We run a chain of hand-therapy clinics and look after our own equipment. We need a table machine that moves the wrist and fingers passively for patients who can't yet move them, after surgery or a stroke.

1. It takes the four fingers of a strapped hand from straight to a fist and back, with the wrist following. The driven sweep is 0 to 150 degrees, with a settable range and up to 3.5 degrees a second.
2. It suits fingers of unequal length, finger girths of 50 to 65 mm and palm girths of 190 to 215 mm.
3. The driven axis is rated at 5 N m and works against 4 kg (40 N) shared by the four fingers. It never gives more than 10 N m.
4. The wrist is never bent past 85 degrees, even if the fingers are too stiff to curl.
5. The wrist rest carries 150 N and the forearm support 50 N. The forearm support adjusts by at least 75 mm along the arm, and in height and tilt, without tools.
6. The patient can stop the motion with the free hand, and a pulled-out lead also stops it. If power fails, the hand stays where it is. Staff can free the hand without tools.
7. Supply: 220 V, 50 Hz, at most 35 W, through our standard IEC C13 cords. Electrical safety follows IEC 60601-1.
8. The part that stands on the table fits within 450 x 350 mm; hand and arm supports may overhang. Stored height is at most 320 mm, and mass at most 9 kg, so that one person can carry it.
9. Cloth that touches the patient comes off for washing. Our technicians can change the power supply and control board with hand tools, without disturbing the drive or its end-of-travel settings.
10. We will take 500 a year, at a manufacturing cost of no more than 900 euros each, with tooling spread over five years.

---

**What the hand asks of the drive**

Forty newtons on four fingers, at a working radius of about 111 mm, is 40 x 0.111 = 4.4 N m, inside the 5 N m rating. I cap the drive at 9 N m, which is 81 N at that radius. At 3.5 degrees a second the full sweep takes 43 s.

The harder question is geometry. Fingers differ in length, and their tips don't follow circles about the wrist.

**One crank for four unequal fingers**

A motor for each finger would follow each one exactly. But the fingers lie 22 mm apart and a suitable gearmotor is 37 mm across, so the motors would have to sit elsewhere and work through linkages. Four motors and four angle sensors also go against the 900 euros.

I choose one crank with an 8 mm cross bar at its end. Four 5 mm rods pivot on the bar and point back over the fingers. A slider on each rod is strapped to a finger and can travel 81 mm, so each finger finds its own length and angle.

The drive stands on one side only. A second bearing beyond the hand would stiffen the bar, but it would close the side from which the hand is laid in. The price is twist: the fingers' mean line lies 65 mm from the crank rod, so the peak gives 81 x 0.065 = 5.3 N m. At the hub's edge the 8 mm crank rod also bends with 81 x 85 = 6,900 N mm, or 137 MPa. I use heat-treated 42CrMo4 for the crank rod, cross bar and finger rods.

**Bending gently, straightening firmly**

A rigid rod would force a stiff finger with everything the drive has. Instead, a torsion spring of 1.6 mm wire presses each rod down. It gives 3.8 N mm a degree and is wound up by 60 degrees, so it starts at 0.23 N m. With the slider at its block the lever is 16.5 mm and the force 14 N. In the fist the spring has wound further, but the lever is about 90 mm: 363 / 90 = 4 N. A finger that resists lifts its rod. But a slider that has run out to its tip screw is towed by the drive itself, on a lever of 70 mm or more: up to 9 / 0.07 = 129 N at the cap. The overload reversal must act well before that, at a load still to be worked out.

In the other direction a pin in the bar meets a set screw in the finger block, and the crank straightens the finger directly. The same pin ends the rod's lift at 78 degrees.

The sliders are aluminium with pressed-in plastic bushes that run dry on chromed rods, since grease would reach the cloth. A recess in each slider swallows the rod's tip screw and adds 8 mm of travel.

**Sharing the sweep between wrist and fingers**

If the palm were tied stiffly to the sliders, it would turn with the rods and leave the wrist rest. The harness therefore hangs on four elastic tongues, 74 mm long, that stretch as the fingers curl. For a hand that curls, I estimate 74 degrees of wrist bend at the full sweep.

**A wrist rest that stands still inside a turning hub**

The wrist must lie near the crank's axis, yet not turn with it. The output shaft is therefore hollow, and a fixed spindle runs through it to a plate behind the gearbox. A short arm drops the padded wrist bar 13 mm down and 13 mm back. With 150 N at the pad's outer end, 99 mm from the middle of the spindle's bush, the spindle sees 14,800 N mm. At 8 mm thick that would be 300 MPa, too near the 355 MPa at which S355 yields. Spindle and wrist bar are therefore 10 mm thick, for 300 x 0.8³ = 154 MPa. Behind the worm wheel only 4,600 N mm are left, and there the spindle narrows to 8 mm, so that the shaft's thin tail still fits the angle sensor. Both keys sit 1 mm shallower in the shaft than usual, which keeps its wall under them and lets the bearings stay small.

The shaft fills the hub's centre, so the crank rod crosses the hub on a chord 18 mm off the axis.

**Gearing that holds without a brake**

A 0.7 N m gearmotor can't drive the crank directly, and a larger one could be driven backward in a power failure unless it had a brake. A single-start worm with a 60-tooth wheel solves both. Its lead angle is 3.2 degrees, below the friction angle of 5.7 degrees at a friction of 0.1. The motor's 35 rpm becomes 3.5 degrees a second.

Worm efficiency is uncertain. At a poor 0.22 the crank still gets 0.7 x 60 x 0.22 = 9.2 N m; at 0.35, which a friction of 0.1 gives, it would get 15. The motor bridge therefore caps the current, and the cap is trimmed on each machine with a weight on the cross bar. If friction falls later, it lets through 9 x 0.35 / 0.22 = 14 N m, so a clutch between wheel and shaft must hold 5 and slip below 10. The cap is then trimmed at 5 N m and scaled up, and the stop pin moves to the shaft.

The shaft runs in two 6903 bearings 40 mm apart. Finger, wrist and gear loads together put about 1 kN on the front one. Limit switches trip 2 degrees past each end of travel. A pin in the wheel meets the ends of a groove in the gear cover just under 6 degrees past.

**Forearm support**

A 16 mm slide with 85 mm of travel carries a link and a padded steel trough. Plain friction joints would depend on how hard someone tightens a knob, so the two pivots mesh by 90 face teeth, in 4 degree steps. Half a turn of the knob frees them. The steel ends short of the fingers' sweep, and the trough's nose is foam only.

**Where 500 a year and 900 euros decide**

- The base is 25 mm MDF, routed and painted, at about 2.1 kg. A 10 mm aluminium plate of that size would weigh 3 kg and cost more.
- Housing and back cover are moulded in flame-retardant ABS, which insulates and wipes clean. The shell's side and top openings are machined afterwards, so its mould needs no slides for them.
- Gear case, cover and motor bracket are milled from 6061, since castings would need tools and still have every seat milled. The bracket is dowelled to the case, so nobody aligns the motor.
- The chassis is one laser-cut, once-bent steel sheet on two turned posts.
- Worm wheel, motor, bearings, supply, inlet, keypad and knobs are bought.

**Stopping, and cables**

The stop relay holds itself in through a closed contact in the hand switch. Pressing the switch or pulling its plug drops the relay, and only the start key brings it back. Each limit switch blocks one direction, so the crank can always back off.

An enclosed medical 24 V, 25 W supply feeds the main board. No cable runs along the moving linkage. The main board's plugs all have different pole counts, so none fits the wrong header.

**Building and repairing it**

The gearbox is built and its switches set on the bench. It bolts to the chassis with the electrics, the shell slides on from the front, hub and wrist spindle go in, and the back closes. The head goes onto the base, then the forearm support, the wrist pad with its strap, and the crank with its rods.

For repair, the back cover comes off with four screws. Two more, reached through holes in the shell's floor, free the shelf with supply and main board, once their leads are off. The gearbox stays untouched, but a new main board needs its current cap trimmed again.

**Check against the brief**

1. Sweep: met, 150 degrees. Speed: 3.5 degrees a second at the motor's 35 rpm, with nothing in hand; to be tested under load, as is how far the fist closes. Settable range: keypad and angle sensor are fitted for it, but the controller's software isn't shown and must be written and tested.
2. Hand sizes: laid out for finger girths of 45 to 75 mm and palms of 170 to 240; to be tested on hands.
3. Torque: 5 N m met by calculation. The 10 N m limit is missed without the clutch, whose room in the gear case is to be checked; its slip and the cap are to be tested on every machine. The 40 N is met in straightening, once the rods lie on their stops, but missed in bending once the sliders are far out on their rods but short of the tip screws: in the fist the springs give about 4 N a finger. Springs for 10 N would start at 14 x 10 / 4 = 35 N: would you accept 4 N for gentleness?
4. Wrist: 74 degrees estimated for a curling hand, to be tested. Missed for stiff fingers: no mechanical stop can prevent it without also barring the fist. The set range and overload reversal don't measure it, so an angle sensor clipped from harness to trough must reverse the crank before 85 degrees, and bar the start while unclipped; to be tested.
5. Supports: slide travel met, 85 mm against 75; height and tilt are set by hand knobs, but how much of each the trough's stops leave is to be worked out. The wrist spindle carries 150 N at 154 MPa even at the pad's outer end; its welds, and 50 N on the forearm support, are to be tested.
6. Stop, holding and release: met by the relay loop, the worm and hook-and-loop straps; holding under vibration to be tested.
7. Supply: met; motor at its cap, electronics and relay take 24 x 0.21 + 5 x 0.5 + 0.2 = 7.7 W, so even at 50% efficiency about 15 W of the 35 W allowed; C14 inlet fitted. Conformity to IEC 60601-1 to be tested.
8. Size: met, 380 x 300 mm on the table against 450 x 350, and 280 mm high against 320. Mass is estimated at about 8 kg against 9, without the clutch and the other parts still to be added; to be weighed with them.
9. Repair: met by layout. Washing: met for the hand's harness, whose finger loops draw out of the sliders; missed for the wrist and forearm straps, which are sewn through their slots and can only be wiped in place. Hook-and-loop ends must replace those stitches.
10. Cost: not costed, so the 900 euros aren't shown; parts, assembly and tooling, spread over 5 x 500 = 2,500 machines, must be priced before release. The single motor, MDF base, simple moulds and bought wheel serve it.

Two more weak spots remain. With the forearm support set low, the therapist must choose a smaller range. Forgotten, that could crush a hand: stops on both pivots must keep the trough out of the sweep, and the height left be worked out. Run empty, the outermost rod rides up on the wrist pad near the end of the sweep; its rest screw must be set higher, by an angle to be worked out.

The model that follows still lacks these changes. Clutch, wrist sensor, trough stops and removable straps must be in before its release.

design.py (build123d, millimetres) builds the pieces and their assembly, and ends with product, the parts list, where each made piece names the folder of its shop programs. Its other words: bodies: what moves as one, the first standing still; joins: how the copies of a body hold; joints: a tree, each at 0 in the pose drawn; after: joints that move first; holds_by: the pair that keeps a setting, or hand, or load; stops: copies that meet at the end of a range; couples: gears, screws, belts and cables; followers: pushed along until they touch; springs: their two ends; cables: drawn only; order: each copy with the way it comes from, and how far; show: about six seconds of the product at work; comes_out: pulls right out; flexes: a piece that bends as the hinge; slings: cloth or cord fast to two bodies; in_place: wound, tied or threaded where it sits; limbs: a latch, tab or flap that bends as part of its piece; carries: the load of its use; yearly: how many are made in a year; spec: the ratings, loads, sizes and flows of such a product; turn: leaves its place by turning; drives: what moves each axis; tools: tool points with their payload. Part 1 of 4:

FILE: design.py
"""Wrist and finger CPM machine: a worm-driven crank swings four sprung finger rods about the wrist."""

import math
from bisect import bisect
from functools import cache
from itertools import accumulate

from build123d import *


# Base and posts
BASE_L, BASE_W, BASE_T, BASE_R = 380, 300, 25, 12
BAND_T = 1
FOOT_D, FOOT_H, FOOT_SEAT = 30, 15, 4.2
FEET = [(x, y) for y in (-128, 128) for x in (-166, 166)]
DECK = FOOT_H + BASE_T  # top of the base
INSERT_PILOT, INSERT_DEPTH = 7.5, 14  # M5 inserts
POST_D, POST_L, POST_SINK, POST_THREAD = 28, 110, 2, 20
POSTS, POST_HOLE, POST_SEAT, POST_GAP = [(-62, 58), (94, 58)], 9, POST_D + 0.4, POST_D + 1
FLOOR_Z = DECK - POST_SINK + POST_L  # underside of the chassis

# Housing: front outlines at the back rim, as corners (x, z, radius)
FRONT_Y, PLINTH_Y, RIM_Y = 8, 20, 106
WALL, DRAFT, EDGE_R, PLINTH_R = 2.5, 3, 12, 4
LEFT, RIGHT, SOLE, CROWN, RIDGE_X, CHIN_X = -103, 134, 141.5, 279.5, 53, 36
SLOPE, CHIN = 15, 10.5
HOOD = (
    (LEFT, SOLE, 19),
    (CHIN_X, SOLE, 60),
    (RIGHT, SOLE + (RIGHT - CHIN_X) * math.tan(math.radians(CHIN)), 19),
    (RIGHT, CROWN, 46),
    (RIDGE_X, CROWN, 60),
    (LEFT, CROWN - (RIDGE_X - LEFT) * math.tan(math.radians(SLOPE)), 23),
)
PLINTH = ((-95, 139, 11), (132, 139, 11), (132, 190, 11), (-95, 190, 11))
SHELL_BOSSES = [(-76, 169), (-76, 216), (100, 253)]
BOSS_D, BOSS_PILOT = 7, 2.8
COVER_LIP, COVER_LIP_T, COVER_PLAY, CUP_D = 4, 1.5, 0.3, 13  # back cover
VENT_AT, VENT, VENT_PITCH, VENTS = (12, 236), (3, 20), 7, 10
INLET_AT, INLET_CUT, INLET_PANEL = (-76, 192), (27.5, 47.5), 2  # IEC 60320 C14 snap-in cut-out
JACK_Y, JACK_Z, JACK_HOLE = 90, 203, 6.2  # 3.5 mm jack
JACK_GRIP, JACK_SLEEVE = (9, 14), (4.5, 26)  # the plug's diameters, and where they end

# Keypad and display: u runs up the slope and v toward the back, from the keypad's middle
KEYPAD_X, KEYPAD_Y, KEYPAD, KEYPAD_T = -11, 61, (114, 78), 0.8
WINDOW_AT, WINDOW = (29, 3), (35, 44)
OVAL_KEYS = [(-40, 14), (-40, -8), (-24, 14), (-24, -8), (-37, -29), (20, -28), (38, -28)]
OVAL_KEY, START_KEY_AT, START_KEY = (12, 10), (-7, 2), (12, 34)
WINDOW_CUT, TAIL_AT, TAIL_SLOT = (WINDOW[0] + 1, WINDOW[1] + 1), (-17, -22), (2.5, 12)  # the tail leaves the keypad clear of its keys
DISPLAY_AT, DISPLAY, DISPLAY_HOLES, DISPLAY_DROP = (25, 0), (60, 72), (50, 62), 8
LCD, BOARD_T = (38, 50, 7), 1.6

# Output axis, hub and crank
AXIS_X, AXIS_Z = 82, 209
HUB_D, HUB_Y, HUB_L, HUB_BORE, HUB_OPENING = 60, -14, 24, 16, 62
RING_D, RING_T = 67, 1.5
CRANK_D, CRANK_Y, CRANK_OFF, CRANK_TILT = 8, -4, 18, 10.6
CRANK_TAIL, CRANK_REACH, CRANK_NOSE, CRANK_FLAT = 42, 109, 10, 0.8
HUB_SCREW_Y = 0
CRANK_SCREW_L, BLOCK_SCREW = 12, (5, 8)
NOSE_FLAT_L = 6  # the end block's screw bears on this flat, which takes the twist from the overhung cross bar
TRAVEL, OVERRUN = 150, 5  # the controller's range, and how far beyond it the hard stops lie

# Finger linkage
BAR_D, BAR_RISE, BAR_PLAY, BAR_SEAT, BAR_THREAD, BAR_RELIEF = 8, 2, 0.07, 10, 7, 1.5
BLOCK, BLOCK_W, BLOCK_UP, BLOCK_DOWN = 12, 9, 20, 12
END_BLOCK_Y = (-19, 3)
FINGER_PITCH, NYLON_T, END_PLAY = 22, 1.6, 0.1
COLLAR_D, COLLAR_BORE, COLLAR_L = 13, BAR_D + 0.1, FINGER_PITCH - BLOCK_W - 2 * END_PLAY
FINGER_Y = [END_BLOCK_Y[0] - COLLAR_L - END_PLAY - BLOCK_W / 2 - k * FINGER_PITCH for k in (3, 2, 1, 0)]
FINGER_DROOP = [14, -1, -1, -1]  # each rod on its lower stop; the first lies beside the hand
BAR_END_Y = FINGER_Y[0] - BLOCK_W / 2 - END_PLAY - NYLON_T
# A pin in the bar stands in a slot of each block: a set screw is the rod's lower stop, the slot's end its upper one. Angles are as seen from the front
FINGER_PIN, FINGER_PIN_IN, PIN_ANGLE = (3, 10), 5, 90 + CRANK_TILT - FINGER_DROOP[-1]
PIN_SLOT_W, PIN_SLOT_FLOOR, FINGER_SWING = 4, 1, 180 - PIN_ANGLE
REST_SCREW, REST_SCREW_Z = (3, 6), 8
# A torsion spring lies round each collar, wound up by 60 degrees between a stub on the collar's arm and a post in the block
SPRING_WIRE, SPRING_D, SPRING_PITCH, SPRING_TURNS, SPRING_LEGS, SPRING_PRELOAD = 1.6, 17, 1.68, 5, (12.5, 15), 60
COLLAR_ARM_T, STUB, STUB_R, STUB_ANGLE = 1.5, (4, 2), 15, 76
SPRING_POST, SPRING_POST_AT = (3, 6), (-1.5, 16)
BAR_KEY, BAR_KEY_DEPTH, BAR_KEY_RISE = (10, 2), 1.2, 1  # DIN 6885 A 2 x 2 under each collar
ROD_D, ROD_PLAY, ROD_L, ROD_DROP = 5, 0.07, 93, 8
TIP_SCREW, TIP_FLANGE, TIP_HOLE = (3, 6), (6.9, 0.7), 8.5  # ISO 7380-2: its flange is the slider's outer stop
ROD_SEAT, ROD_NECK, ROD_END = 5, 6.2, 11.5  # depths in the block: full section, relief, M4
SLIDER_L, SLIDER_W, SLIDER_UP, SLIDER_DOWN = 20, BLOCK_W, 4.5, 9
SLIDER_SLOT, SLIDER_BRIDGE = (18, 2.5), 1.5  # for the finger loop
SLIDER_RECESS = (7.3, 8)  # takes in the tip screw, so that the slider runs on past the rod's end
SLIDER_BUSH, SLIDER_LIP = (7, 10), 5.3  # a dry-running sleeve, ISO 3547-1, is pressed in through the recess against a lip that clears the rod
SLIDER_OUT = [16, 0.5, 0.5, 16]  # from the block
WEB, TAPE = 1.5, 1  # webbing and the straps' tape; the thin tape of hook patches and finger loops
PATCH_MARGIN, ARM_PATCH, WRIST_PATCH = 2, 35, 50  # a hook patch keeps inside its strap's edges, and runs so many degrees round its bend
TONGUE_W, TONGUE_L, LOOP_W, LOOP_D = FINGER_PITCH - 2 * TAPE - 0.4, 74, 16, 16
LOOP_LAP = 150  # degrees over which a loop closes on itself
BACK_FROM, BACK_L, BACK_W, BACK_DROP, BACK_R, BAND_DROP, PALM_W, PALM_R = 46, 50, 64, 22.5, 5, 9, 20, 14
PALM_STRAPS = [(86, 45.5), (57, 41.5)]  # from the cross bar, and depth
KNUCKLE_BACK, KNUCKLE_BEND = 10, 120  # a finger bends so far behind its slider, and its tongue follows it through so many degrees
WRIST_BENDS, WRIST_LEAN = {0: 0, 30: 8, 60: 25, 100: 45, 137: 62, TRAVEL: 74}, 12  # the wrist's bend at each turn of the crank, and how far its strap leans at the last

# Wrist rest
DROP_Y, DROP_T, DROP_L, DROP_W, DROP_ANGLE = -15, 5, 19, 18, 225
WRIST_X = AXIS_X + DROP_L * math.cos(math.radians(DROP_ANGLE))
WRIST_Z = AXIS_Z + DROP_L * math.sin(math.radians(DROP_ANGLE))
WRIST_BAR_D, WRIST_SPAN, WRIST_THREAD, WASHER_T = 10, 83, (8, 9), 1.6
WELD_PREP = 2  # the welds fill a countersink on each side of the drop arm and meet in its middle
PLATE_T, PLATE_W, PLATE_UP, PLATE_DOWN, PLATE_SLOT, PLATE_SLOT_Z = 2, 30, 20, 14, (26, 3), 14
WAVE_T, WAVE_GAP = 0.5, 0.6  # a wave washer gives the swivelling plates their drag
FAR_PLATE_Y = DROP_Y - DROP_T - 2 * WASHER_T - WAVE_GAP
WRIST_Y = FAR_PLATE_Y - PLATE_T - WRIST_SPAN / 2
WRIST_BAR_L = DROP_Y - FAR_PLATE_Y + 2 * PLATE_T + WRIST_SPAN  # to the shoulder for its nut
WRIST_TUBE, WRIST_PAD_D, WRIST_STRAP_W, WRIST_ARCH = (14, 1.5), 22, 25, 54
WRIST_KNEE, WRIST_SHOULDER, WRIST_R, CUSHION_T, CUSHION_W, CUSHION_LEG = 13, 26, 26, 2, 30, 5

# Forearm support
ARM_Y, SLIDE_Z = -62, 56
FOOT_PLATE_T, FOOT_PLATE_W, FOOT_SCREW_Y = 3, 56, 21
LONG_FOOT, SHORT_FOOT = (-165, -75), (10, 45)
LONG_FOOT_SCREWS, SHORT_FOOT_SCREWS = (-156, -86), (18,)
SLEEVE_D, SLEEVE_X, SLEEVE_L, SLEEVE_SOCKET = 26, -150, 45, 12
CAP_X, CAP_L, CAP_SOCKET = 28, 14, 10
TUBE_D = 22
TUBE_L = CAP_X + CAP_SOCKET - (SLEEVE_X + SLEEVE_L - SLEEVE_SOCKET)
SLIDE_D, SLIDE_PLAY, SLIDE_X, SLIDE_L, SLIDE_OUT, SLIDE_IN = 16, 0.1, -182, 195, 80, 5
LOCK_X, LOCK_ANGLE, GROOVE_W, GROOVE_FLOOR = -133.5, 29, 6, 5.5
SLIDE_KEY, SLIDE_DOG, GUIDE_W, GUIDE_FLOOR = (6, 10), (4, 3), 4.1, 4.7  # ISO 4028 screw and its groove on the far side: key and end stops
PIVOT_X, PIVOT_Z, LINK_L, LINK_D, LINK_ANGLE = -173, 83, 112, 10, 22
UPPER_X = PIVOT_X + LINK_L * math.cos(math.radians(LINK_ANGLE))
UPPER_Z = PIVOT_Z + LINK_L * math.sin(math.radians(LINK_ANGLE))
EYE_D, EYE_T, EYE_SEAT, EYE_GAP, STEM_L, LINK_BORE = 30, 12, 3, 1.5, 9, 8.2
ROSETTE, ROSETTE_TEETH, ROSETTE_V, ROSETTE_TIP = (22, 28), 90, 60, 0.25  # face teeth between the eyes
LINK_Y = ARM_Y - EYE_T - EYE_GAP
TROUGH_T, TROUGH_R, TROUGH_WRAP, TROUGH_FLANK, TROUGH_TILT = 2, 36, 50, 19, 4
TROUGH_ENDS, TROUGH_NOSE = (-74, 92), 18  # from the stem
KEEL_END, KEEL_R, FLANK_END, FLANK_R = 52, 10, TROUGH_ENDS[1] - TROUGH_NOSE, (6, 8)  # the steel ends short of the fingers' sweep, and the nose is the pad's foam
PAD_INSET, PAD_EAR = 2, 22  # the pad keeps clear of the back edge and the strap; its nose rises in two ears
TROUGH_SLOT, TROUGH_SLOT_UP, PAD_T = (52, 4), 7, 4
KNOB_D, KNOB_H, KNOB_STUD, STAR_D, STAR_H, STAR_STUD = 36, 22, 25, 28, 13, 12
ARM_STRAP_W, ARM_STRAPS, ARM_ARCH = 50, (-32, 44), 77

# Hand switch: rows are x, y0, y1, z0, z1, fullness, parting height
MOUSE_AT, MOUSE_PART, MOUSE_WALL = (-124, 10), 8, 2
MOUSE_ROWS = [(x, -30, 30, 0, 36, 2.3, MOUSE_PART) for x in (-52, 53)]
MOUSE_ENDS = dict(start=(40, "dome"), end=(58, "dome"))
MOUSE_SLIT, MOUSE_TONGUE = 1.6, (12, 15)  # the front half is the key, on a springy tongue
MOUSE_GAP, MOUSE_WEDGE, MOUSE_PRESS = 0.8, 2.2, 3  # the gap under the key, how it opens toward the nose, and the key's swing; the gap lies on the mould's parting
MOUSE_SCREWS = [(-14, -17), (-14, 17)]
STOP_BOARD_AT, STOP_BOARD_Z, STOP_BOARD, STOP_BOARD_HOLES = (30, 0), 7, (28, 22), [(8, -7.5), (8, 7.5)]
STOP_SWITCH_AT, STOP_BODY, STOP_HEIGHT, STOP_STROKE = (7, 0), (7, 7, 7.2), 12, 2.5
STOP_PINS, STOP_PIN_HOLE = [(x, y) for y in (-2.5, 2.5) for x in (-2.54, 0, 2.54)], 0.9  # two poles: closed, common, open
LEAD_D, LEAD_GRIP, LEAD_RIB = 2.6, 2.1, (42.5, 2, 8)  # the board clamps the lead on a rib (x, thick, long)
LEAD_Z = STOP_BOARD_Z - LEAD_GRIP / 2

# Chassis and supply shelf
SHEET_T, CHASSIS_X, WALL_Y, REAR_Y = 3, (-85, 122), 24, 100
WALL_LOW, WALL_MID, WALL_HIGH, WALL_STEPS_X = 228, 248, 260, ((33, 41), (56, 68))  # the middle step lies 9 over the gear case's screw and passes under the display
CHASSIS_WINDOW = [(-62, 164, 10), (32, 164, 10), (32, 214, 10), (-62, 214, 10)]
EARTH_AT, CLINCH_HOLE, ACCESS_D = (-78, 86), 5.4, 9
EARTH_LOOP = (42, 52)  # from the inlet's tab and from the stud: the earth lead lets the back cover come off, and is the last to go taut
SHELF_T, SHELF_X, SHELF_FOOT_Y, SHELF_FRONT_Y, SHELF_TOP = 2, (-57, 37), 80, 32, 213
SHELF_SCREWS, SHELF_NUTS = [(-35, 87), (25, 87)], [(-50, 166), (-50, 198)]
SUPPLY_AT, SUPPLY, SUPPLY_SCREWS = (-3, 182.5), (78, 51, 28), (-27.5, 27.5)
MAIN_AT, MAIN, MAIN_HOLES, MAIN_LIFT = (-11, 63), (92, 58), (82, 48), 6
MAIN_Z = SHELF_TOP + MAIN_LIFT
MAIN_PLUGS = {  # poles, x, y on the board, turn; no two are alike, so no lead fits another's header
    "supply": (2, -28, 23, 0),
    "angle": (3, -12, 23, 0),
    "limit": (4, 4, 23, 0),
    "hand switch": (5, 24, 23, 0),
    "motor": (6, -41.5, -9, 90),
    "display": (9, 40.5, 0, 90),
}
DISPLAY_PLUG, KEYPAD_PLUG, STOP_PLUG = (9, 25, 0, 90), (9, -15, DISPLAY_AT[1] - TAIL_AT[1], -90), (2, -10, 0, 90)
PLUG_PITCH, PLUG_H, FILM_MOUTH = 2.5, 9.8, (-5, 1.2)

# Worm gear. Places about the output axis are as seen from the back.
MODULE, TEETH, WORM_PITCH_D, PRESSURE, BACKLASH = 1, 60, 18, 20, 0.15
LEAD = math.pi * MODULE
HELIX = math.degrees(math.atan(MODULE / WORM_PITCH_D))
CENTRES = (MODULE * TEETH + WORM_PITCH_D) / 2
WORM_Y, WORM_Z, WORM_X, WORM_L, WORM_THREAD, WORM_NECK = 47, AXIS_Z - CENTRES, 33, 83, (35, 63), 15
WORM_BEARING, WORM_BEARINGS = (8, 22, 7), (47, 109)  # 608
MAIN_BEARING, MAIN_BEARINGS = (17, 30, 7), (28, 68)  # 6903
SEAT_GRIP, SLIP = 0.009, 0.03  # shafts over a bearing's bore (k5), and under a hub's
SHAFT_FLOAT, WORM_FLOAT = 0.2, 0.1  # end play, so that no bearing is pinched
WHEEL_W, KEY, KEY_DEPTH, KEY_RISE = 14, (12, 5), 2, 3.3  # DIN 6885 A 5 x 5, set 1 shallower to spare the hollow shaft's wall
WHEEL_RIM, WHEEL_HUB = 9, 56
WHEEL_Y, KEYWAY = WORM_Y - WHEEL_W / 2, KEY[1] + 0.03
STOP_PIN, STOP_HOLE, STOP_PIN_Y, STOP_R, STOP_ANGLE, STOP_GROOVE = (5, 20), 4.98, 44, 23, 200, (5.6, 5)
CASE_W, CASE_UP, CASE_DOWN, CASE_R, CASE_Y, CASE_L = 76, 37, 53, 6, WALL_Y + SHEET_T, 35
CASE_POCKET, CASE_FLOOR, CASE_PILOT, LIP_D, WORM_LIP_D = 66, 11, (40, 2.5), 26, 16
CASE_SCREWS, CASE_THREAD = [(x, y) for y in (-22, 30) for x in (-32, 32)], 14
LID_T, LID_SPIGOT, SPIGOT_PLAY, PILLAR_HOLE, CARRIER_HOLE = 15, 2, 0.06, 11.5, 8.5
LID_Y = CASE_Y + CASE_L
BACK_Y = LID_Y + LID_T
SHAFT_COLLAR, SHAFT_TAIL, SHAFT_FLAT, SHAFT_BORE, SHAFT_END_Y, BUSH = 21, 14, 6, 8.4, 96, (10, 12, 8)
HUB_KEY_Y, SPINDLE_D, SPINDLE_PLAY, SPINDLE_FLATS = 2, 8, 0.04, 6
SPINDLE_FRONT, SHAFT_FRONT = (10, 85), (10.4, 66)  # the spindle's thicker front and its length; the bore round it, and where that ends
CAM_Y, CAM_T, CAM_R, CAM_SCREW_Z = BACK_Y + 0.5, 10, 13, 6.5
LOBE_R, LOBE_AT, LOBE_BLEND, LOBE_ANGLE = 3, 13.5, 3, 17.5  # each switch trips 2 degrees past the range's end, before the hard stop
LIMIT_AT, LIMIT_HOLES, LIMIT_T = (30, -6.3), 9.5, 6.4
CARRIER_T, CARRIER_X, CARRIER_W, CARRIER_Y = 2, (-9, 23.5), 11, -2  # each switch sits on a plate of its own, which slides toward the cam
CARRIER_SLOTS, CARRIER_SLOT_W, CARRIER_SET = (13.5, 19.5), 3.4, 1.2  # the slots take up the 0.8 by which a switch's operating point may stray
LEVER_HINGE, LEVER_REST, LEVER_STROKE, ROLLER_AT, ROLLER_R = (-8.6, 7.6), 12.5, 10.5, (16, 3.4), 2.4
PILLARS, PILLAR_L = [(0, 30), (-18, -32), (18, -32)], 20
ANCHOR_Y = BACK_Y + PILLAR_L
ANCHOR, ANCHOR_SCREWS = (56, 78), [(-20, 28), (0, -32)]
POT_D, POT_T, POT_ROTOR, POT_LUG, POT_EARS = 38, 9, 18, 45, [(-23, 0), (23, 0)]
MOTOR_X, MOTOR_OFF, MOTOR_RING, MOTOR_GEARS, MOTOR_BACK, MOTOR_TABS = 6, 7, 31, 26.5, 57.3, (-11, 11)
MOTOR_PILOT, BRACKET_T, BRACKET_L = 12, 5, AXIS_X - CASE_W / 2 - MOTOR_X
BRACKET_WALL = [(-18, -12, 4), (18, -12, 4), (18, 34, 2), (-18, 34, 2)]  # about the worm's axis: to the back, and up
BRACKET_BRIDGE = [(-18, 19, 2), (14.5, 19, 2), (14.5, 34, 2), (-18, 34, 2)]
BRACKET_SCREWS, BRACKET_PINS = [[(x, y) for x in (-14, 10)] for y in (29.5, 22.5)]
DOWEL, DOWEL_HOLE, DOWEL_DEPTH, BRACKET_THREAD = (3, 10), 2.98, 5, 10
COUPLING_X, COUPLING_D, COUPLING_L, COUPLING_HUB = 16, 20, 25, 8

X, Y, Z = Vector(1, 0, 0), Vector(0, 1, 0), Vector(0, 0, 1)
UP, DOWN = (Align.CENTER, Align.CENTER, Align.MIN), (Align.CENTER, Align.CENTER, Align.MAX)
PITCH = {2: 0.4, 3: 0.5, 4: 0.7, 5: 0.8, 6: 1, 8: 1.25}


def at(x, y, z, way=Z, across=None):
    """A place whose z axis points along way."""
    return Location(Plane((x, y, z), across or (X if abs(Vector(way).X) < 0.9 else Y), way))


def polar(radius, angle):
    return radius * math.cos(math.radians(angle)), radius * math.sin(math.radians(angle))


def grid(size):
    return [(i * size[0] / 2, j * size[1] / 2) for j in (-1, 1) for i in (-1, 1)]


# Frames that several pieces share
SHELL_AT = at(0, RIM_Y, 0, -Y)
AXIS_AT = at(AXIS_X, 0, AXIS_Z, Y, -X)  # seen from the back; z is the product's y
SHAFT_AT = AXIS_AT * Rot(0, 0, -CRANK_TILT)  # x points to the crank's tail
TOP_AT = (
    Pos(KEYPAD_X, RIM_Y, CROWN - (RIDGE_X - KEYPAD_X) * math.tan(math.radians(SLOPE)))
    * Rot(0, -SLOPE, 0)
    * Rot(DRAFT, 0, 0)
    * Pos(0, KEYPAD_Y - RIM_Y, 0)
)
JACK_AT = Pos(RIGHT - WALL, RIM_Y, JACK_Z) * Rot(0, 0, -DRAFT) * at(0, JACK_Y - RIM_Y, 0, X)
ACCESS_AT = [Pos(x, RIM_Y, PLINTH[0][1] + WALL) * Rot(-DRAFT, 0, 0) * at(0, y - RIM_Y, 0, -Z) for x, y in SHELF_SCREWS]
LIMITS = [Rot(0, 0, turn) * Pos(*LIMIT_AT) * Rot(0, 0, 90) for turn in (0, 180)]
MOTOR_HOLES = [(y, z + MOTOR_OFF) for y, z in (polar(MOTOR_RING / 2, a) for a in (30, 150, 210, 330))]
COVER_SCREWS = SHELF_NUTS + [(AXIS_X - x, AXIS_Z + y) for x, y in ANCHOR_SCREWS]
SLIDE_SCREWS = [(x, ARM_Y + side * FOOT_SCREW_Y) for x in LONG_FOOT_SCREWS + SHORT_FOOT_SCREWS for side in (-1, 1)]


# ---------------------------------------------------------------- sketches and strips


def outline(corners, inset=0):
    """A face through corners (x, y, radius), drawn in by inset."""
    with BuildSketch(mode=Mode.PRIVATE) as sketch:
        Polygon(*[c[:2] for c in corners], align=None)
        for x, y, radius in corners:
            if radius:
                fillet(sketch.vertices().sort_by_distance((x, y, 0))[0], radius)
        if inset:
            offset(amount=-inset)
    return sketch.face()


def lathe(*points):
    """The half section of a round piece, from (diameter, z) or (diameter, z, chamfer)."""
    spots, out = [Vector(p[0] / 2, 0, p[1]) for p in points], []
    for k, p in enumerate(points):
        near = (spots[k - 1], spots[(k + 1) % len(spots)])
        out += [spots[k] + (n - spots[k]).normalized() * p[2] for n in near] if len(p) > 2 else [spots[k]]
    return Face(Wire.make_polygon(out))


class Strip:
    """Sheet or webbing seen on edge: from start along heading, each step is a straight, then a bend (angle, inner radius)."""

    def __init__(self, t, start, heading, steps):
        self.t, self.start, self.heading, self.steps = t, Vector(*start), heading, steps

    @classmethod
    def through(cls, t, corners):
        """Along the corners (u, v, inner radius) of its middle line."""
        legs = [Vector(b[0] - a[0], b[1] - a[1]) for a, b in zip(corners, corners[1:])]
        ways = [math.degrees(math.atan2(leg.Y, leg.X)) for leg in legs]
        turns = [(b - a + 180) % 360 - 180 for a, b in zip(ways, ways[1:])] + [0]
        cuts = [0] + [(c[2] + t / 2) * math.tan(math.radians(abs(a) / 2)) for c, a in zip(corners[1:], turns)]
        return cls(t, corners[0][:2], ways[0], [(leg.length - cuts[k] - cuts[k + 1], turns[k], corners[k + 1][2]) for k, leg in enumerate(legs)])

    def walk(self):
        """Each straight and bend as three poses (point, heading): its start, middle and end."""
        point, heading = self.start, self.heading
        for length, angle, radius in self.steps:
            yield [(point + Vector(*polar(length * f, heading)), heading) for f in (0, 0.5, 1)]
            point += Vector(*polar(length, heading))
            if angle:
                arm = math.copysign(radius + self.t / 2, angle)
                centre = point + Vector(*polar(arm, heading + 90))
                poses = [(centre + Vector(*polar(arm, heading - 90 + angle * f)), heading + angle * f) for f in (0, 0.5, 1)]
                yield poses
                point, heading = poses[-1]

    def hooked(self, angle):
        """With an eye through a slot before its start; the eye's end is sewn on beyond the first bend."""
        length, turn, radius = self.steps[0]
        turn = math.radians(abs(turn))
        leg = length + (radius + self.t / 2) * math.tan(turn / 2) + self.t * (2.5 - 0.5 / math.cos(turn)) / math.tan(turn) - 0.1
        point, heading = list(Strip(self.t, tuple(self.start), self.heading + 180, [(0, -angle, self.t), (leg, 0, 0)]).walk())[-1][-1]
        return Strip(self.t, tuple(point), heading + 180, [(leg, angle, self.t), *self.steps])

    def face(self):
        edges, rims = [], []
        for side in (90, -90):
            runs = [([p + Vector(*polar(self.t / 2, h + side)) for p, h in poses], poses[0][1] == poses[2][1]) for poses in self.walk()]
            edges += [Edge.make_line(run[0], run[2]) if straight else Edge.make_three_point_arc(*run) for run, straight in runs]
            rims.append((runs[0][0][0], runs[-1][0][2]))
        return Face(Wire(edges + [Edge.make_line(a, b) for a, b in zip(*rims)]))

    def end(self):
        return list(self.walk())[-1][-1][0]


def webbing(strip, width, tip=0):
    """A strap along the strip; tip rounds the corners of its free end."""
    with BuildPart() as strap:
        extrude(strip.face(), width / 2, both=True)
        if tip:
            fillet([e for e in strap.edges() if abs(e.length - strip.t) < 1e-3 and (Vector(e.center().X, e.center().Y) - strip.end()).length < 1e-3], tip)
    return strap.part


def arch(hook, lean, knee, shoulder, height, radius, flap=None):
    """A strap that rises from a slot and lies over the limb. With flap (angle, length) it is the outer one, which
    comes from the far side and closes on the inner one's hook patch."""
    bend = Vector(*hook) + Vector(*polar(knee, lean))
    if not flap:
        return Strip.through(WEB, [(-hook[0], hook[1], 0), (-bend.X, bend.Y, 3), (-shoulder, height, radius), (3, height, 0)]).hooked(-180)
    tilt, over = math.atan2(height - bend.Y, bend.X - shoulder), WEB + TAPE
    wide = shoulder + over * math.tan(tilt / 2)
    down = (-wide - 40 * math.cos(tilt), height + over - 40 * math.sin(tilt), 0)
    strip = Strip.through(WEB, [(*hook, 0), (bend.X, bend.Y, 3), (wide, height + over, radius + over), (-wide, height + over, radius + over), down])
    strip.steps[-2:] = [(strip.steps[-2][0], min(flap[0], strip.steps[-2][1]), radius + over), (flap[1], 0, 0)]
    return strip.hooked(180)


def patch_strip(strap, angle):
    """Hook tape on the outside of a strap's free end, where the flap covers it."""
    (_, _, radius), (flat, _, _) = strap.steps[-2:]
    return Strip(TAPE, tuple(strap.end() + Vector(-PATCH_MARGIN, (WEB + TAPE) / 2)), 180, [(flat - PATCH_MARGIN, angle, radius + WEB), (1, 0, 0)])


# ---------------------------------------------------------------- lofted bodies


def section(x, y0, y1, z0, z1, n, mid, slope, side):
    """The outline across X at x: y0 to y1 wide at height mid, z0 to z1 high. n: 2 an ellipse, 3 full, 6 nearly square; (above, below) if they differ. Both halves lean in from mid by slope, the draft."""
    y, half, edges = (y0 + y1) / 2, (y1 - y0) / 2, []
    for high, power in zip((z1 - mid, z0 - mid), n if isinstance(n, tuple) else (n, n)):
        if abs(high) < 1e-6:
            edges.append(Edge.make_line((x, y1, mid), (x, y0, mid)))
            continue
        lean = min(slope * abs(high), 0.6 * half)
        turns = [k * math.pi / 400 for k in range(401)]
        rise = [abs(math.sin(t)) ** (2 / power) if 0 < k < 400 else 0 for k, t in enumerate(turns)]
        fine = [Vector(x, y + (half - lean * r) * math.copysign(abs(math.cos(t)) ** (2 / power), math.cos(t)), mid + high * r) for t, r in zip(turns, rise)]
        run = [0, *accumulate((b - a).length for a, b in zip(fine, fine[1:]))]
        spots = [(bisect(run, s := run[-1] * k / 12) - 1, s) for k in range(1, 12)]
        points = [fine[0], *(fine[i] + (fine[i + 1] - fine[i]) * ((s - run[i]) / (run[i + 1] - run[i])) for i, s in spots), fine[-1]]
        ways = [Vector(0, -lean, way * high).normalized() * (run[-1] / 12) for way in (1, -1)]
        edges.append(Edge.make_spline(points, ways, parameters=list(range(13)), scale=False))
    return Wire([edges[side < 0], Edge.make_line((x, y0, mid), (x, y1, mid))] if side else edges)


def rounded(s, depth, how):
    """Rows that close the end s over depth: a "dome", a barrel about "y" or "z" (which narrows at its tip, for draft), or "flat" with an edge of that radius."""
    x, y0, y1, z0, z1, n, mid = s
    y, out = (y0 + y1) / 2, []
    for f in (0.12, 0.2, 0.3, 0.4, 0.5, 0.6, 0.7, 0.8, 0.87, 0.93, 0.97, 0.99, 1):
        fy, fz = {"dome": (f, f), "y": (1, f), "z": (f, 1 - (1 - f) ** 4 * 1.3), "flat": (1, 1)}[how]
        edge = abs(depth) * (1 - f) * (how == "flat")
        out.append((x + depth * (1 - math.sqrt(1 - f * f)), y + (y0 - y) * fy + edge, y + (y1 - y) * fy - edge, mid + (z0 - mid) * fz + edge, mid + (z1 - mid) * fz - edge, n, mid))
    return out


def even(rows):
    """Rows at even steps, on curves that pass through the given ones and never overshoot them: a loft through uneven sections bulges."""
    flat = [(*r[:5], *(r[5] if isinstance(r[5], tuple) else (r[5], r[5])), r[6]) for r in rows]
    steps = [math.hypot(b[0] - a[0], max(abs(v - u) for u, v in zip(a[1:5], b[1:5]))) for a, b in zip(flat, flat[1:])]
    rates = [[(v - u) / h for u, v in zip(a, b)] for a, b, h in zip(flat, flat[1:], steps)]
    slopes = [rates[0], *([2 * p * q / (p + q) if p * q > 0 else 0 for p, q in zip(a, b)] for a, b in zip(rates, rates[1:])), rates[-1]]
    out, count = [], min(max(round(sum(steps) / 15), 20), 40)
    for i in range(count):
        s, k = i * sum(steps) / (count - 1), 0
        while k < len(steps) - 1 and s > steps[k]:
            s, k = s - steps[k], k + 1
        t, h = s / steps[k], steps[k]
        r = [(1 + 2 * t) * (1 - t) ** 2 * a + t * (1 - t) ** 2 * h * p + t * t * (3 - 2 * t) * b + t * t * (t - 1) * h * q for a, b, p, q in zip(flat[k], flat[k + 1], slopes[k], slopes[k + 1])]
        out.append((*r[:5], (r[5], r[6]), r[7]))
    return out


def laid(rows, wall, start, end, past):
    rows = [(*r[:5], r[5] if len(r) > 5 else 2.5, r[6] if len(r) > 6 else (r[3] + r[4]) / 2) for r in rows]
    if wall:
        slope = lambda k, i: (rows[min(k + 1, len(rows) - 1)][i] - rows[max(k - 1, 0)][i]) / (rows[min(k + 1, len(rows) - 1)][0] - rows[max(k - 1, 0)][0])
        rows = [(r[0], *(r[i] + wall * math.hypot(1, slope(k, i)) * (1 if i % 2 else -1) for i in range(1, 5)), *r[5:]) for k, r in enumerate(rows)]
    for way, how in ((1, start), (-1, end)):
        first, rest = (rows[0], rows[1:]) if way > 0 else (rows[-1], rows[-2::-1])
        first = (first[0] + way * (wall if how else -past * bool(wall)), *first[1:])
        rows = ((rounded(first, way * max(how[0] - wall, 1), how[1]) if how else [first]) + rest)[::way]
    return even(rows)


def body(rows, wall=0.0, start=None, end=None, side=0, past=1.0, draft=1.5, at=Plane.XY):
    """A smooth solid along X through rows (x, y0, y1, z0, z1, n, mid); n and mid may be left off; mid = z0 (a flat bottom) is for solid bodies with square or dome ends only.
    start, end: (depth, "dome", "y", "z" or "flat") closes that end inside the first or last x, round or with an edge radius, and the next row lies further in than depth; None cuts it square and leaves it open.
    With wall: the room inside, which runs past an open end. side: 1 or -1 gives only what lies above or below mid; a room then reaches 1 past it, so that a half shell is the one less the other. at: where X, Y and Z lie."""
    rows = [(*r[:6], r[6] - side * bool(wall)) for r in laid(rows, wall, start, end, past)]
    near = [(rows[max(k - 1, 0)], rows[min(k + 1, len(rows) - 1)]) for k in range(len(rows))]
    steep = [min(math.hypot(1, max(abs(b[1] - a[1]), abs(b[2] - a[2])) / (b[0] - a[0])), 4) for a, b in near]
    return Solid.make_loft([at * section(*r, math.tan(math.radians(draft)) * s, side) for r, s in zip(rows, steep)])


# ---------------------------------------------------------------- base


def make_base():
    with BuildPart() as base:
        with BuildSketch():
            RectangleRounded(BASE_L - 2 * BAND_T, BASE_W - 2 * BAND_T, BASE_R - BAND_T)
        extrude(amount=BASE_T)
        with Locations(*[(x, y, BASE_T) for x, y in POSTS]):
            CounterBoreHole(POST_HOLE / 2, POST_SEAT / 2, POST_SINK)
        with Locations(*[(x, y, BASE_T) for x, y in SLIDE_SCREWS]):
            Cylinder(INSERT_PILOT / 2, INSERT_DEPTH, align=DOWN, mode=Mode.SUBTRACT)
        with Locations(*FEET):
            Cylinder(INSERT_PILOT / 2, INSERT_DEPTH, align=UP, mode=Mode.SUBTRACT)
    return base.part


def band_strip():
    x, y, r = (BASE_L - BAND_T) / 2, (BASE_W - BAND_T) / 2, BASE_R - BAND_T
    return Strip.through(BAND_T, [(-0.2, y, 0), (-x, y, r), (-x, -y, r), (x, -y, r), (x, y, r), (0.2, y, 0)])  # butts at the back


def make_edge_band():
    return webbing(band_strip(), BASE_T)


def make_post():
    with BuildPart() as post:
        Cylinder(POST_D / 2, POST_L, align=UP)
        chamfer(post.edges().filter_by(GeomType.CIRCLE), 0.5)
        with Locations((0, 0, 0), (0, 0, POST_L - POST_THREAD - 4)):
            Cylinder(4, POST_THREAD + 4, align=UP, mode=Mode.SUBTRACT)  # M8
    return post.part


# ---------------------------------------------------------------- housing: x and y as seen from the front, z from the rim forward


@cache
def housing(inset=0):
    """The shell's outer body, or with inset the room in it."""
    bodies = []
    for corners, front, edge in ((HOOD, FRONT_Y, EDGE_R), (PLINTH, PLINTH_Y, PLINTH_R)):
        with BuildPart(mode=Mode.PRIVATE) as lump:
            extrude(outline(corners, inset), RIM_Y - front - inset, taper=DRAFT)
            fillet(lump.faces().sort_by(Axis.Z)[-1].edges(), edge - inset)
        bodies.append(lump.part.solid())
    return bodies[0].fuse(bodies[1])


def rim(inset=0):
    return outline(HOOD, inset).fuse(outline(PLINTH, inset)).clean().face()


DISPLAY_SCREWS = [(DISPLAY_AT[0] + x, DISPLAY_AT[1] + y) for x, y in grid(DISPLAY_HOLES)]


def top_openings():
    """Window, slot for the keypad's tail, and the display's screw holes: all under the keypad."""
    with BuildPart(mode=Mode.PRIVATE) as cut:
        with BuildSketch():
            with Locations(WINDOW_AT):
                RectangleRounded(*WINDOW_CUT, 2.5)
            with Locations(TAIL_AT):
                RectangleRounded(*TAIL_SLOT, 1.1)
        extrude(amount=-WALL)
        with Locations(*DISPLAY_SCREWS):
            Cylinder(1.7, WALL, align=DOWN)
            Cone(1.7, 3.4, 1.7, align=DOWN)
    return SHELL_AT.inverse() * TOP_AT * cut.part


def make_shell():
    with BuildPart() as shell:
        add(housing())
        add(housing(WALL), mode=Mode.SUBTRACT)
        inside, seat = RIM_Y - FRONT_Y - WALL, RIM_Y - WALL_Y
        with Locations(*[(x, z, seat) for x, z in SHELL_BOSSES]):
            Cone(BOSS_D / 2, BOSS_D / 2 + 0.25, inside - seat + 0.5, align=UP)
            Cone(BOSS_PILOT / 2 + 0.05, BOSS_PILOT / 2 - 0.08, inside - seat, align=UP, mode=Mode.SUBTRACT)
        with Locations((AXIS_X, AXIS_Z, inside)):
            Cylinder(HUB_OPENING / 2, WALL, align=UP, mode=Mode.SUBTRACT)
        with BuildSketch(Plane.XZ.offset(-FLOOR_Z)):  # the floor slides past the posts
            for x, y in POSTS:
                with Locations((x, RIM_Y - y)):
                    Circle(POST_GAP / 2)
                    Polygon((-POST_GAP / 2, 0), (-POST_GAP / 2 - 1, y - RIM_Y - 1), (POST_GAP / 2 + 1, y - RIM_Y - 1), (POST_GAP / 2, 0), align=None)
        extrude(amount=12, mode=Mode.SUBTRACT)
        add(top_openings(), mode=Mode.SUBTRACT)
        with Locations(SHELL_AT.inverse() * JACK_AT):
            Cylinder(JACK_HOLE / 2, 3 * WALL, mode=Mode.SUBTRACT)
        with Locations(*[SHELL_AT.inverse() * place for place in ACCESS_AT]):  # the supply comes out with the shell on
            Cylinder(ACCESS_D / 2, 3 * WALL, mode=Mode.SUBTRACT)
    return shell.part


def make_back_cover():
    cup = RIM_Y - REAR_Y
    with BuildPart() as cover:
        extrude(rim(), WALL, dir=-Z)
        extrude(rim(WALL + COVER_PLAY).cut(rim(WALL + COVER_PLAY + COVER_LIP_T)).face(), COVER_LIP - 1, dir=Z)
        with Locations(*COVER_SCREWS):
            Cone(CUP_D / 2 + 0.3, CUP_D / 2, cup, align=UP)
            Cylinder(2.25, 2 * cup, mode=Mode.SUBTRACT)
            with Locations((0, 0, -WALL)):
                Cone(CUP_D / 2 - 1.7, CUP_D / 2 - 2, cup, align=UP, mode=Mode.SUBTRACT)
        with BuildSketch():
            with Locations(VENT_AT), GridLocations(VENT_PITCH, 0, VENTS, 1):
                SlotOverall(VENT[1], VENT[0], rotation=90)
            with Locations(INLET_AT):
                RectangleRounded(*INLET_CUT, 2)
        extrude(amount=-WALL, mode=Mode.SUBTRACT)
        with BuildSketch(), Locations(INLET_AT):  # thinner where the inlet snaps in
            RectangleRounded(INLET_CUT[0] + 6, 20, 2)
        extrude(amount=INLET_PANEL - WALL, mode=Mode.SUBTRACT)
    return cover.part


def make_dust_ring():
    with BuildPart() as ring:
        Cylinder(RING_D / 2, RING_T, align=UP)
        Hole(HUB_D / 2 + 0.1)
    return ring.part


# ---------------------------------------------------------------- chassis: x is the product's y, y its z, z its x


def chassis_strip():
    return Strip.through(SHEET_T, [(REAR_Y, FLOOR_Z + SHEET_T / 2, 0), (WALL_Y + SHEET_T / 2, FLOOR_Z + SHEET_T / 2, SHEET_T), (WALL_Y + SHEET_T / 2, WALL_HIGH, 0)])


def upright(points, d, z):
    """Holes along the product's z, at (x, y), in a piece that is drawn on edge."""
    with Locations(*[at(y, z, x, Y) for x, y in points]):
        Cylinder(d / 2, 8, mode=Mode.SUBTRACT)


def lying(points, d, y):
    """Holes along the product's y, at (x, z)."""
    with Locations(*[at(y, z, x, X) for x, z in points]):
        Cylinder(d / 2, 8, mode=Mode.SUBTRACT)


def make_chassis():
    (left, right), (low, high) = CHASSIS_X, WALL_STEPS_X
    steps = [(high[1], WALL_HIGH, 8), (high[0], WALL_MID, 8), (low[1], WALL_MID, 6), (low[0], WALL_LOW, 8)]
    side = [(left, FLOOR_Z - 1, 0), (right, FLOOR_Z - 1, 0), (right, WALL_HIGH, 20), *steps, (left, WALL_LOW, 10)]
    with BuildPart() as chassis:
        extrude(Pos(0, 0, left) * chassis_strip().face(), right - left, dir=Z)
        extrude(Plane((0, 0, 0), Z, -X) * outline(side), REAR_Y, dir=X, mode=Mode.INTERSECT)
        upright(POSTS, POST_HOLE, FLOOR_Z)
        upright(SHELF_SCREWS, 4.5, FLOOR_Z)
        upright([EARTH_AT], 4, FLOOR_Z)
        lying([(AXIS_X, AXIS_Z)], CASE_PILOT[0] + 0.3, WALL_Y)
        lying([(AXIS_X - x, AXIS_Z + y) for x, y in CASE_SCREWS], 5.5, WALL_Y)
        lying(SHELL_BOSSES, 4, WALL_Y)
        extrude(Plane((0, 0, 0), Z, -X) * outline(CHASSIS_WINDOW), WALL_Y + SHEET_T, dir=X, mode=Mode.SUBTRACT)
    return chassis.part


def shelf_strip():
    y, foot, top = REAR_Y - SHELF_T / 2, FLOOR_Z + SHEET_T + SHELF_T / 2, SHELF_TOP - SHELF_T / 2
    return Strip.through(SHELF_T, [(SHELF_FOOT_Y, foot, 0), (y, foot, SHELF_T), (y, top, SHELF_T), (SHELF_FRONT_Y, top, 0)])


MAIN_SCREWS = [(MAIN_AT[0] + x, MAIN_AT[1] + y) for x, y in grid(MAIN_HOLES)]


def make_supply_shelf():
    with BuildPart() as shelf:
        extrude(Pos(0, 0, SHELF_X[0]) * shelf_strip().face(), SHELF_X[1] - SHELF_X[0], dir=Z)
        upright(SHELF_SCREWS, CLINCH_HOLE, FLOOR_Z + SHEET_T)
        lying(SHELF_NUTS, CLINCH_HOLE, REAR_Y)
        lying([(SUPPLY_AT[0] + x, SUPPLY_AT[1]) for x in SUPPLY_SCREWS], 3.5, REAR_Y)
        upright(MAIN_SCREWS, 4.2, SHELF_TOP)  # clinch standoffs
    return shelf.part


def make_motor_bracket():  # z along the worm, from the motor's face; it is dowelled to the gear case
    with BuildPart() as bracket:
        extrude(outline(BRACKET_WALL), BRACKET_T, dir=Z)
        extrude(outline(BRACKET_BRIDGE), BRACKET_L, dir=Z)
        with Locations(at(0, 0, 0, -Z)):
            CounterSinkHole(MOTOR_PILOT / 2, MOTOR_PILOT / 2 + 0.4, counter_sink_angle=90)  # centres the gearhead's boss
        with Locations(*MOTOR_HOLES):
            Hole(1.7)
        with Locations(*BRACKET_SCREWS):
            Hole(2.25)
        with Locations(*[(x, y, BRACKET_L) for x, y in BRACKET_PINS]):
            Cylinder(DOWEL[0] / 2, DOWEL[1] - DOWEL_DEPTH + 1, align=DOWN, mode=Mode.SUBTRACT)
    return bracket.part


def make_anchor_plate():
    with BuildPart() as plate:
        with BuildSketch():
            RectangleRounded(*ANCHOR, 6)
            with Locations(*PILLARS):
                Circle(2.25, mode=Mode.SUBTRACT)
            with Locations(*ANCHOR_SCREWS):
                Circle(CLINCH_HOLE / 2, mode=Mode.SUBTRACT)
            with Locations(*POT_EARS):
                Circle(1.7, mode=Mode.SUBTRACT)
            with BuildSketch(mode=Mode.SUBTRACT):  # keys the spindle
                Circle(SPINDLE_D / 2 + 0.125)
                Rectangle(2 * SPINDLE_D, SPINDLE_FLATS + 0.25, mode=Mode.INTERSECT)
        extrude(amount=SHEET_T)
    return plate.part


# ---------------------------------------------------------------- worm gear: about the output axis, z is the product's y

CASE_OUTLINE = [(-CASE_W / 2, -CASE_DOWN, CASE_R), (CASE_W / 2, -CASE_DOWN, CASE_R), (CASE_W / 2, CASE_UP, CASE_R), (-CASE_W / 2, CASE_UP, CASE_R)]
CLIP_GROOVE, CLIP_DEPTH = (23, 1.1), WORM_BEARINGS[0] - AXIS_X + CASE_W / 2  # DIN 472
WORM_BORE_L = WORM_BEARINGS[1] + WORM_BEARING[2] + WORM_FLOAT - AXIS_X + CASE_W / 2
LID_SEAT = MAIN_BEARINGS[1] + MAIN_BEARING[2] + SHAFT_FLOAT - LID_Y + LID_SPIGOT
CARRIER_SCREWS = [tuple((place * Pos(x, CARRIER_Y)).position)[:2] for place in LIMITS for x in CARRIER_SLOTS]
LIMIT_SCREWS = [(side * LIMIT_HOLES / 2, 0) for side in (-1, 1)]  # on the carrier
MOUNT_SCREWS, MOUNT_PINS = [[(CASE_W / 2, y - CENTRES, WORM_Y + x) for x, y in holes] for holes in (BRACKET_SCREWS, BRACKET_PINS)]

GROOVE_FROM, GROOVE_SWEEP = STOP_ANGLE - CRANK_TILT - OVERRUN, TRAVEL + 2 * OVERRUN


def make_gear_case():
    with BuildPart() as case:
        extrude(Pos(0, 0, CASE_Y) * outline(CASE_OUTLINE), CASE_L)
        with Locations((0, 0, CASE_Y)):
            Cylinder(CASE_PILOT[0] / 2, CASE_PILOT[1], align=DOWN)
        Hole(LIP_D / 2)
        with Locations((0, 0, LID_Y)):
            Cylinder(CASE_POCKET / 2, CASE_L - CASE_FLOOR, align=DOWN, mode=Mode.SUBTRACT)
            Cylinder(MAIN_BEARING[1] / 2, LID_Y - MAIN_BEARINGS[0], align=DOWN, mode=Mode.SUBTRACT)
        with Locations((0, 0, CASE_Y + CASE_FLOOR)):
            Cone(MAIN_BEARING[1] / 2, MAIN_BEARING[1] / 2 + 0.5, 0.5, align=DOWN, mode=Mode.SUBTRACT)
        with Locations(*CASE_SCREWS):
            Hole(2.1)
            with Locations((0, 0, CASE_Y), (0, 0, LID_Y - CASE_THREAD)):
                Cylinder(2.5, CASE_THREAD, align=UP, mode=Mode.SUBTRACT)  # M5 from both sides
        with Locations(at(CASE_W / 2, -CENTRES, WORM_Y, -X)):
            Cylinder(WORM_LIP_D / 2, CASE_W, align=UP, mode=Mode.SUBTRACT)
            Cylinder(WORM_BEARING[1] / 2, WORM_BORE_L, align=UP, mode=Mode.SUBTRACT)
            Cone(WORM_BEARING[1] / 2 + 0.4, WORM_BEARING[1] / 2, 0.4, align=UP, mode=Mode.SUBTRACT)
            with Locations((0, 0, CLIP_DEPTH)):
                Cylinder(CLIP_GROOVE[0] / 2, CLIP_GROOVE[1], align=DOWN, mode=Mode.SUBTRACT)
        with Locations(*[at(*spot, -X) for spot in MOUNT_SCREWS]):
            Cylinder(2, BRACKET_THREAD, align=UP, mode=Mode.SUBTRACT)  # M4, for the motor bracket
        with Locations(*[at(*spot, -X) for spot in MOUNT_PINS]):
            Cylinder(DOWEL_HOLE / 2, DOWEL_DEPTH + 1, align=UP, mode=Mode.SUBTRACT)
    return case.part


def stop_groove():  # its ends are the hard stops
    return SlotArc(Edge.make_three_point_arc(*[polar(STOP_R, GROOVE_FROM + f * GROOVE_SWEEP) for f in (0, 0.5, 1)]), STOP_GROOVE[0], mode=Mode.PRIVATE).face()


def make_gear_cover():
    with BuildPart() as cover:
        extrude(Pos(0, 0, LID_Y) * outline(CASE_OUTLINE), LID_T)
        with Locations((0, 0, LID_Y)):
            Cylinder((CASE_POCKET - SPIGOT_PLAY) / 2, LID_SPIGOT, align=DOWN)
        Hole(LIP_D / 2)
        with Locations((0, 0, LID_Y - LID_SPIGOT)):
            Cylinder(MAIN_BEARING[1] / 2, LID_SEAT, align=UP, mode=Mode.SUBTRACT)
            Cone(MAIN_BEARING[1] / 2 + 0.5, MAIN_BEARING[1] / 2, 0.5, align=UP, mode=Mode.SUBTRACT)
        with BuildSketch(Plane.XY.offset(LID_Y - LID_SPIGOT)):
            add(stop_groove())
        extrude(amount=STOP_GROOVE[1], mode=Mode.SUBTRACT)
        with Locations(*CASE_SCREWS):
            Hole(2.75)
        with Locations(*[(x, y, BACK_Y) for x, y in PILLARS]):
            Cylinder(2, PILLAR_HOLE, align=DOWN, mode=Mode.SUBTRACT)  # M4
        with Locations(*[(x, y, BACK_Y) for x, y in CARRIER_SCREWS]):
            Cylinder(1.5, CARRIER_HOLE, align=DOWN, mode=Mode.SUBTRACT)  # M3
    return cover.part


def make_switch_carrier():  # about the switch's holes, the cam at +y
    with BuildPart() as carrier:
        with BuildSketch():
            with Locations((sum(CARRIER_X) / 2, CARRIER_Y)):
                RectangleRounded(CARRIER_X[1] - CARRIER_X[0], CARRIER_W, 2)
            with Locations(*[(x, CARRIER_Y) for x in CARRIER_SLOTS]):
                SlotCenterToCenter(2 * CARRIER_SET, CARRIER_SLOT_W, rotation=90, mode=Mode.SUBTRACT)
        extrude(amount=CARRIER_T)
        with Locations(*LIMIT_SCREWS):
            Hole(1)  # M2
    return carrier.part


WORM_TIP, WORM_ROOT = WORM_PITCH_D + 2 * MODULE, WORM_PITCH_D - 2.5 * MODULE
WORM_GAP = LEAD / 2 - 2.5 * MODULE * math.tan(math.radians(PRESSURE))  # width of the groove's floor
WORM_SEATS = [x - WORM_X for x in WORM_BEARINGS]


WORM_COLLAR, WORM_FLAT_X = (12, 3), 3.5


def worm_profile(stock=0):
    """Its outside, as diameters along the axis; stock is left on what is ground."""
    bore, wide, (collar, long) = WORM_BEARING[0] + stock, WORM_BEARING[2], WORM_COLLAR
    seat, left, right, (start, end) = bore + SEAT_GRIP, WORM_SEATS[0] + wide, WORM_SEATS[1], WORM_THREAD
    return [(bore - SLIP, 0, 0.5), (bore - SLIP, WORM_SEATS[0]), (seat, WORM_SEATS[0]), (seat, left), (collar, left), (collar, left + long), (WORM_NECK, left + long), (WORM_NECK, start), (WORM_TIP, start),
            (WORM_TIP, end), (WORM_NECK, end), (WORM_NECK, right - long), (collar, right - long), (collar, right), (seat, right), (seat, WORM_L, 0.5)]


def make_worm():
    flank = (WORM_TIP / 2 + 0.2 - WORM_ROOT / 2) * math.tan(math.radians(PRESSURE))
    first = sum(WORM_THREAD) / 2 - 6 * LEAD  # the groove crosses +x in the middle of the thread
    groove = lathe((WORM_ROOT, first - WORM_GAP / 2), (WORM_TIP + 0.4, first - WORM_GAP / 2 - flank), (WORM_TIP + 0.4, first + WORM_GAP / 2 + flank), (WORM_ROOT, first + WORM_GAP / 2))
    turn = Solid.sweep(groove, Edge.make_helix(LEAD, LEAD, WORM_PITCH_D / 2, (0, 0, first)), is_frenet=True)
    with BuildPart() as worm:
        revolve(lathe((0, 0), *worm_profile(), (0, WORM_L)), Axis.Z)
        for k in range(12):
            add(Pos(0, 0, k * LEAD) * turn, mode=Mode.SUBTRACT, clean=False)
        with Locations((WORM_FLAT_X, 0, 0)):
            Box(2, WORM_BEARING[0], COUPLING_HUB, align=(Align.MIN, Align.CENTER, Align.MIN), mode=Mode.SUBTRACT)  # for the coupling's screw
    return worm.part


WHEEL_PITCH_R = MODULE * TEETH / 2 / math.cos(math.radians(HELIX))


def tooth_shift(z):
    """How far the teeth move outward at z from the wheel's middle, as they wrap round the worm."""
    return CENTRES - math.sqrt((WORM_PITCH_D / 2) ** 2 - z**2) - WHEEL_PITCH_R


def wheel_section(z):
    """Involute teeth; in the wheel's middle one of them is on +x."""
    pitch, alpha, shift = WHEEL_PITCH_R, math.radians(PRESSURE), tooth_shift(z)
    base, radii = pitch * math.cos(alpha), [pitch + shift + rise * MODULE for rise in (-1.25, 0, 1)]
    involute = lambda a: math.tan(a) - a
    half = [math.degrees((LEAD / 2 + 2 * shift * math.tan(alpha) - BACKLASH) / (2 * pitch) + involute(alpha) - involute(math.acos(base / r))) for r in radii]
    edges = []
    for k in range(TEETH):
        rise, fall, after = ([polar(r, (k + n) * 360 / TEETH + side * h) for r, h in zip(radii, half)] for n, side in ((0, -1), (0, 1), (1, -1)))
        edges += [Edge.make_three_point_arc(*rise), Edge.make_line(rise[2], fall[2]), Edge.make_three_point_arc(*fall[::-1]), Edge.make_line(fall[0], after[0])]
    return Pos(0, 0, z) * Rot(0, 0, math.degrees(z * math.tan(math.radians(HELIX)) / pitch)) * Wire(edges)


def cut_keyway(bore):
    Box(bore / 2 + KEY_RISE, KEYWAY, 200, align=(Align.MIN, Align.CENTER, Align.CENTER), mode=Mode.SUBTRACT)


def make_worm_wheel():  # a gear maker's stock wheel, bored to order; throated, so its teeth bear on the worm across the whole rim
    teeth = Solid.make_loft([wheel_section(side * WHEEL_RIM / 2) for side in (-1, 0, 1)])
    with BuildPart() as wheel:
        add(teeth)
        Cylinder(WHEEL_HUB / 2, WHEEL_W)
        with Locations((0, 0, WHEEL_W / 2), at(0, 0, -WHEEL_W / 2, -Z)):
            CounterSinkHole(MAIN_BEARING[0] / 2, MAIN_BEARING[0] / 2 + 0.4, counter_sink_angle=90)
        cut_keyway(MAIN_BEARING[0])
        with Locations(polar(STOP_R, STOP_ANGLE)):
            Hole(STOP_HOLE / 2)
    return wheel.part


KEYWAYS, SHAFT_FLAT_Y = ((MAIN_BEARING[0], WORM_Y), (HUB_BORE, HUB_KEY_Y)), CAM_Y + 2


def shaft_profile(stock=0):
    """Its outside, as diameters along the axis; stock is left on what is ground."""
    seat, hub, tail = MAIN_BEARING[0] + SEAT_GRIP + stock, HUB_BORE - SLIP + stock, SHAFT_TAIL - SLIP + stock
    collar = MAIN_BEARINGS[0] + MAIN_BEARING[2]
    return [(hub, HUB_Y, 0.5), (hub, HUB_Y + HUB_L), (seat, HUB_Y + HUB_L, 0.3), (seat, collar), (SHAFT_COLLAR, collar),
            (SHAFT_COLLAR, WHEEL_Y), (seat, WHEEL_Y), (seat, CAM_Y, 0.5), (tail, CAM_Y), (tail, SHAFT_END_Y, 0.5)]


def make_output_shaft():
    with BuildPart() as shaft:
        revolve(lathe((BUSH[1], HUB_Y, 0.3), *shaft_profile(), (SHAFT_BORE, SHAFT_END_Y), (SHAFT_BORE, SHAFT_FRONT[1]), SHAFT_FRONT, (SHAFT_FRONT[0], HUB_Y + BUSH[2]), (BUSH[1], HUB_Y + BUSH[2])), Axis.Z)
        for d, y in KEYWAYS:
            with BuildSketch(Plane((d / 2 - KEY_DEPTH, 0, y), Z, X)):
                SlotOverall(*KEY)
            extrude(amount=KEY[1], mode=Mode.SUBTRACT)
        with Locations((SHAFT_FLAT, 0, SHAFT_FLAT_Y)):
            Box(4, SHAFT_TAIL, 30, align=(Align.MIN, Align.CENTER, Align.MIN), mode=Mode.SUBTRACT)  # for cam and potentiometer
    return shaft.part


SPACER_L, SPACER_BORE = MAIN_BEARINGS[1] - WHEEL_Y - WHEEL_W, 17.2


def make_wheel_spacer():
    with BuildPart() as spacer:
        revolve(lathe((SPACER_BORE, 0), (SHAFT_COLLAR, 0, 0.3), (SHAFT_COLLAR, SPACER_L, 0.3), (SPACER_BORE, SPACER_L)), Axis.Z)
    return spacer.part


def make_limit_cam():
    far, near = CAM_R + LOBE_BLEND, LOBE_R + LOBE_BLEND
    foot = math.degrees(math.acos((far**2 + LOBE_AT**2 - near**2) / (2 * far * LOBE_AT)))  # where the lobe's blend leaves the circle
    flanks = [Vector(LOBE_AT, 0) + (Vector(*polar(far, side * foot)) - Vector(LOBE_AT, 0)) * LOBE_R / near for side in (-1, 1)]
    with BuildPart() as cam:
        with BuildSketch(Plane.XY.rotated((0, 0, LOBE_ANGLE + CRANK_TILT))):
            with BuildLine():
                ThreePointArc(polar(CAM_R, foot), (-CAM_R, 0), polar(CAM_R, -foot))
                RadiusArc(polar(CAM_R, -foot), flanks[0], LOBE_BLEND)
                ThreePointArc(flanks[0], (LOBE_AT + LOBE_R, 0), flanks[1])
                RadiusArc(flanks[1], polar(CAM_R, foot), LOBE_BLEND)
            make_face()
        extrude(amount=CAM_T)
        Hole(SHAFT_TAIL / 2)
        with Locations(at(0, 0, CAM_SCREW_Z, X)):
            Cylinder(1.5, 20, align=UP, mode=Mode.SUBTRACT)  # M3
    return cam.part


# ---------------------------------------------------------------- hub, crank and finger rods


def make_hub():
    with BuildPart() as hub:
        revolve(lathe((HUB_BORE, HUB_Y, 0.4), (HUB_D, HUB_Y, 1), (HUB_D, HUB_Y + HUB_L, 0.5), (HUB_BORE, HUB_Y + HUB_L)), Axis.Z)
        cut_keyway(HUB_BORE)
        with Locations(at(0, CRANK_OFF, CRANK_Y, X)):
            Cylinder(CRANK_D / 2 + 0.05, HUB_D, mode=Mode.SUBTRACT)
        with Locations(at(0, CRANK_OFF, CRANK_Y, Y), at(0, 0, HUB_SCREW_Y, X)):
            Cylinder(2.5, HUB_D, align=UP, mode=Mode.SUBTRACT)  # M5, onto the crank's flat and onto the key
    return hub.part


CRANK_L, CRANK_FLAT_AT, CRANK_FLAT_L = CRANK_TAIL + CRANK_REACH + CRANK_NOSE, CRANK_TAIL + 5, 34
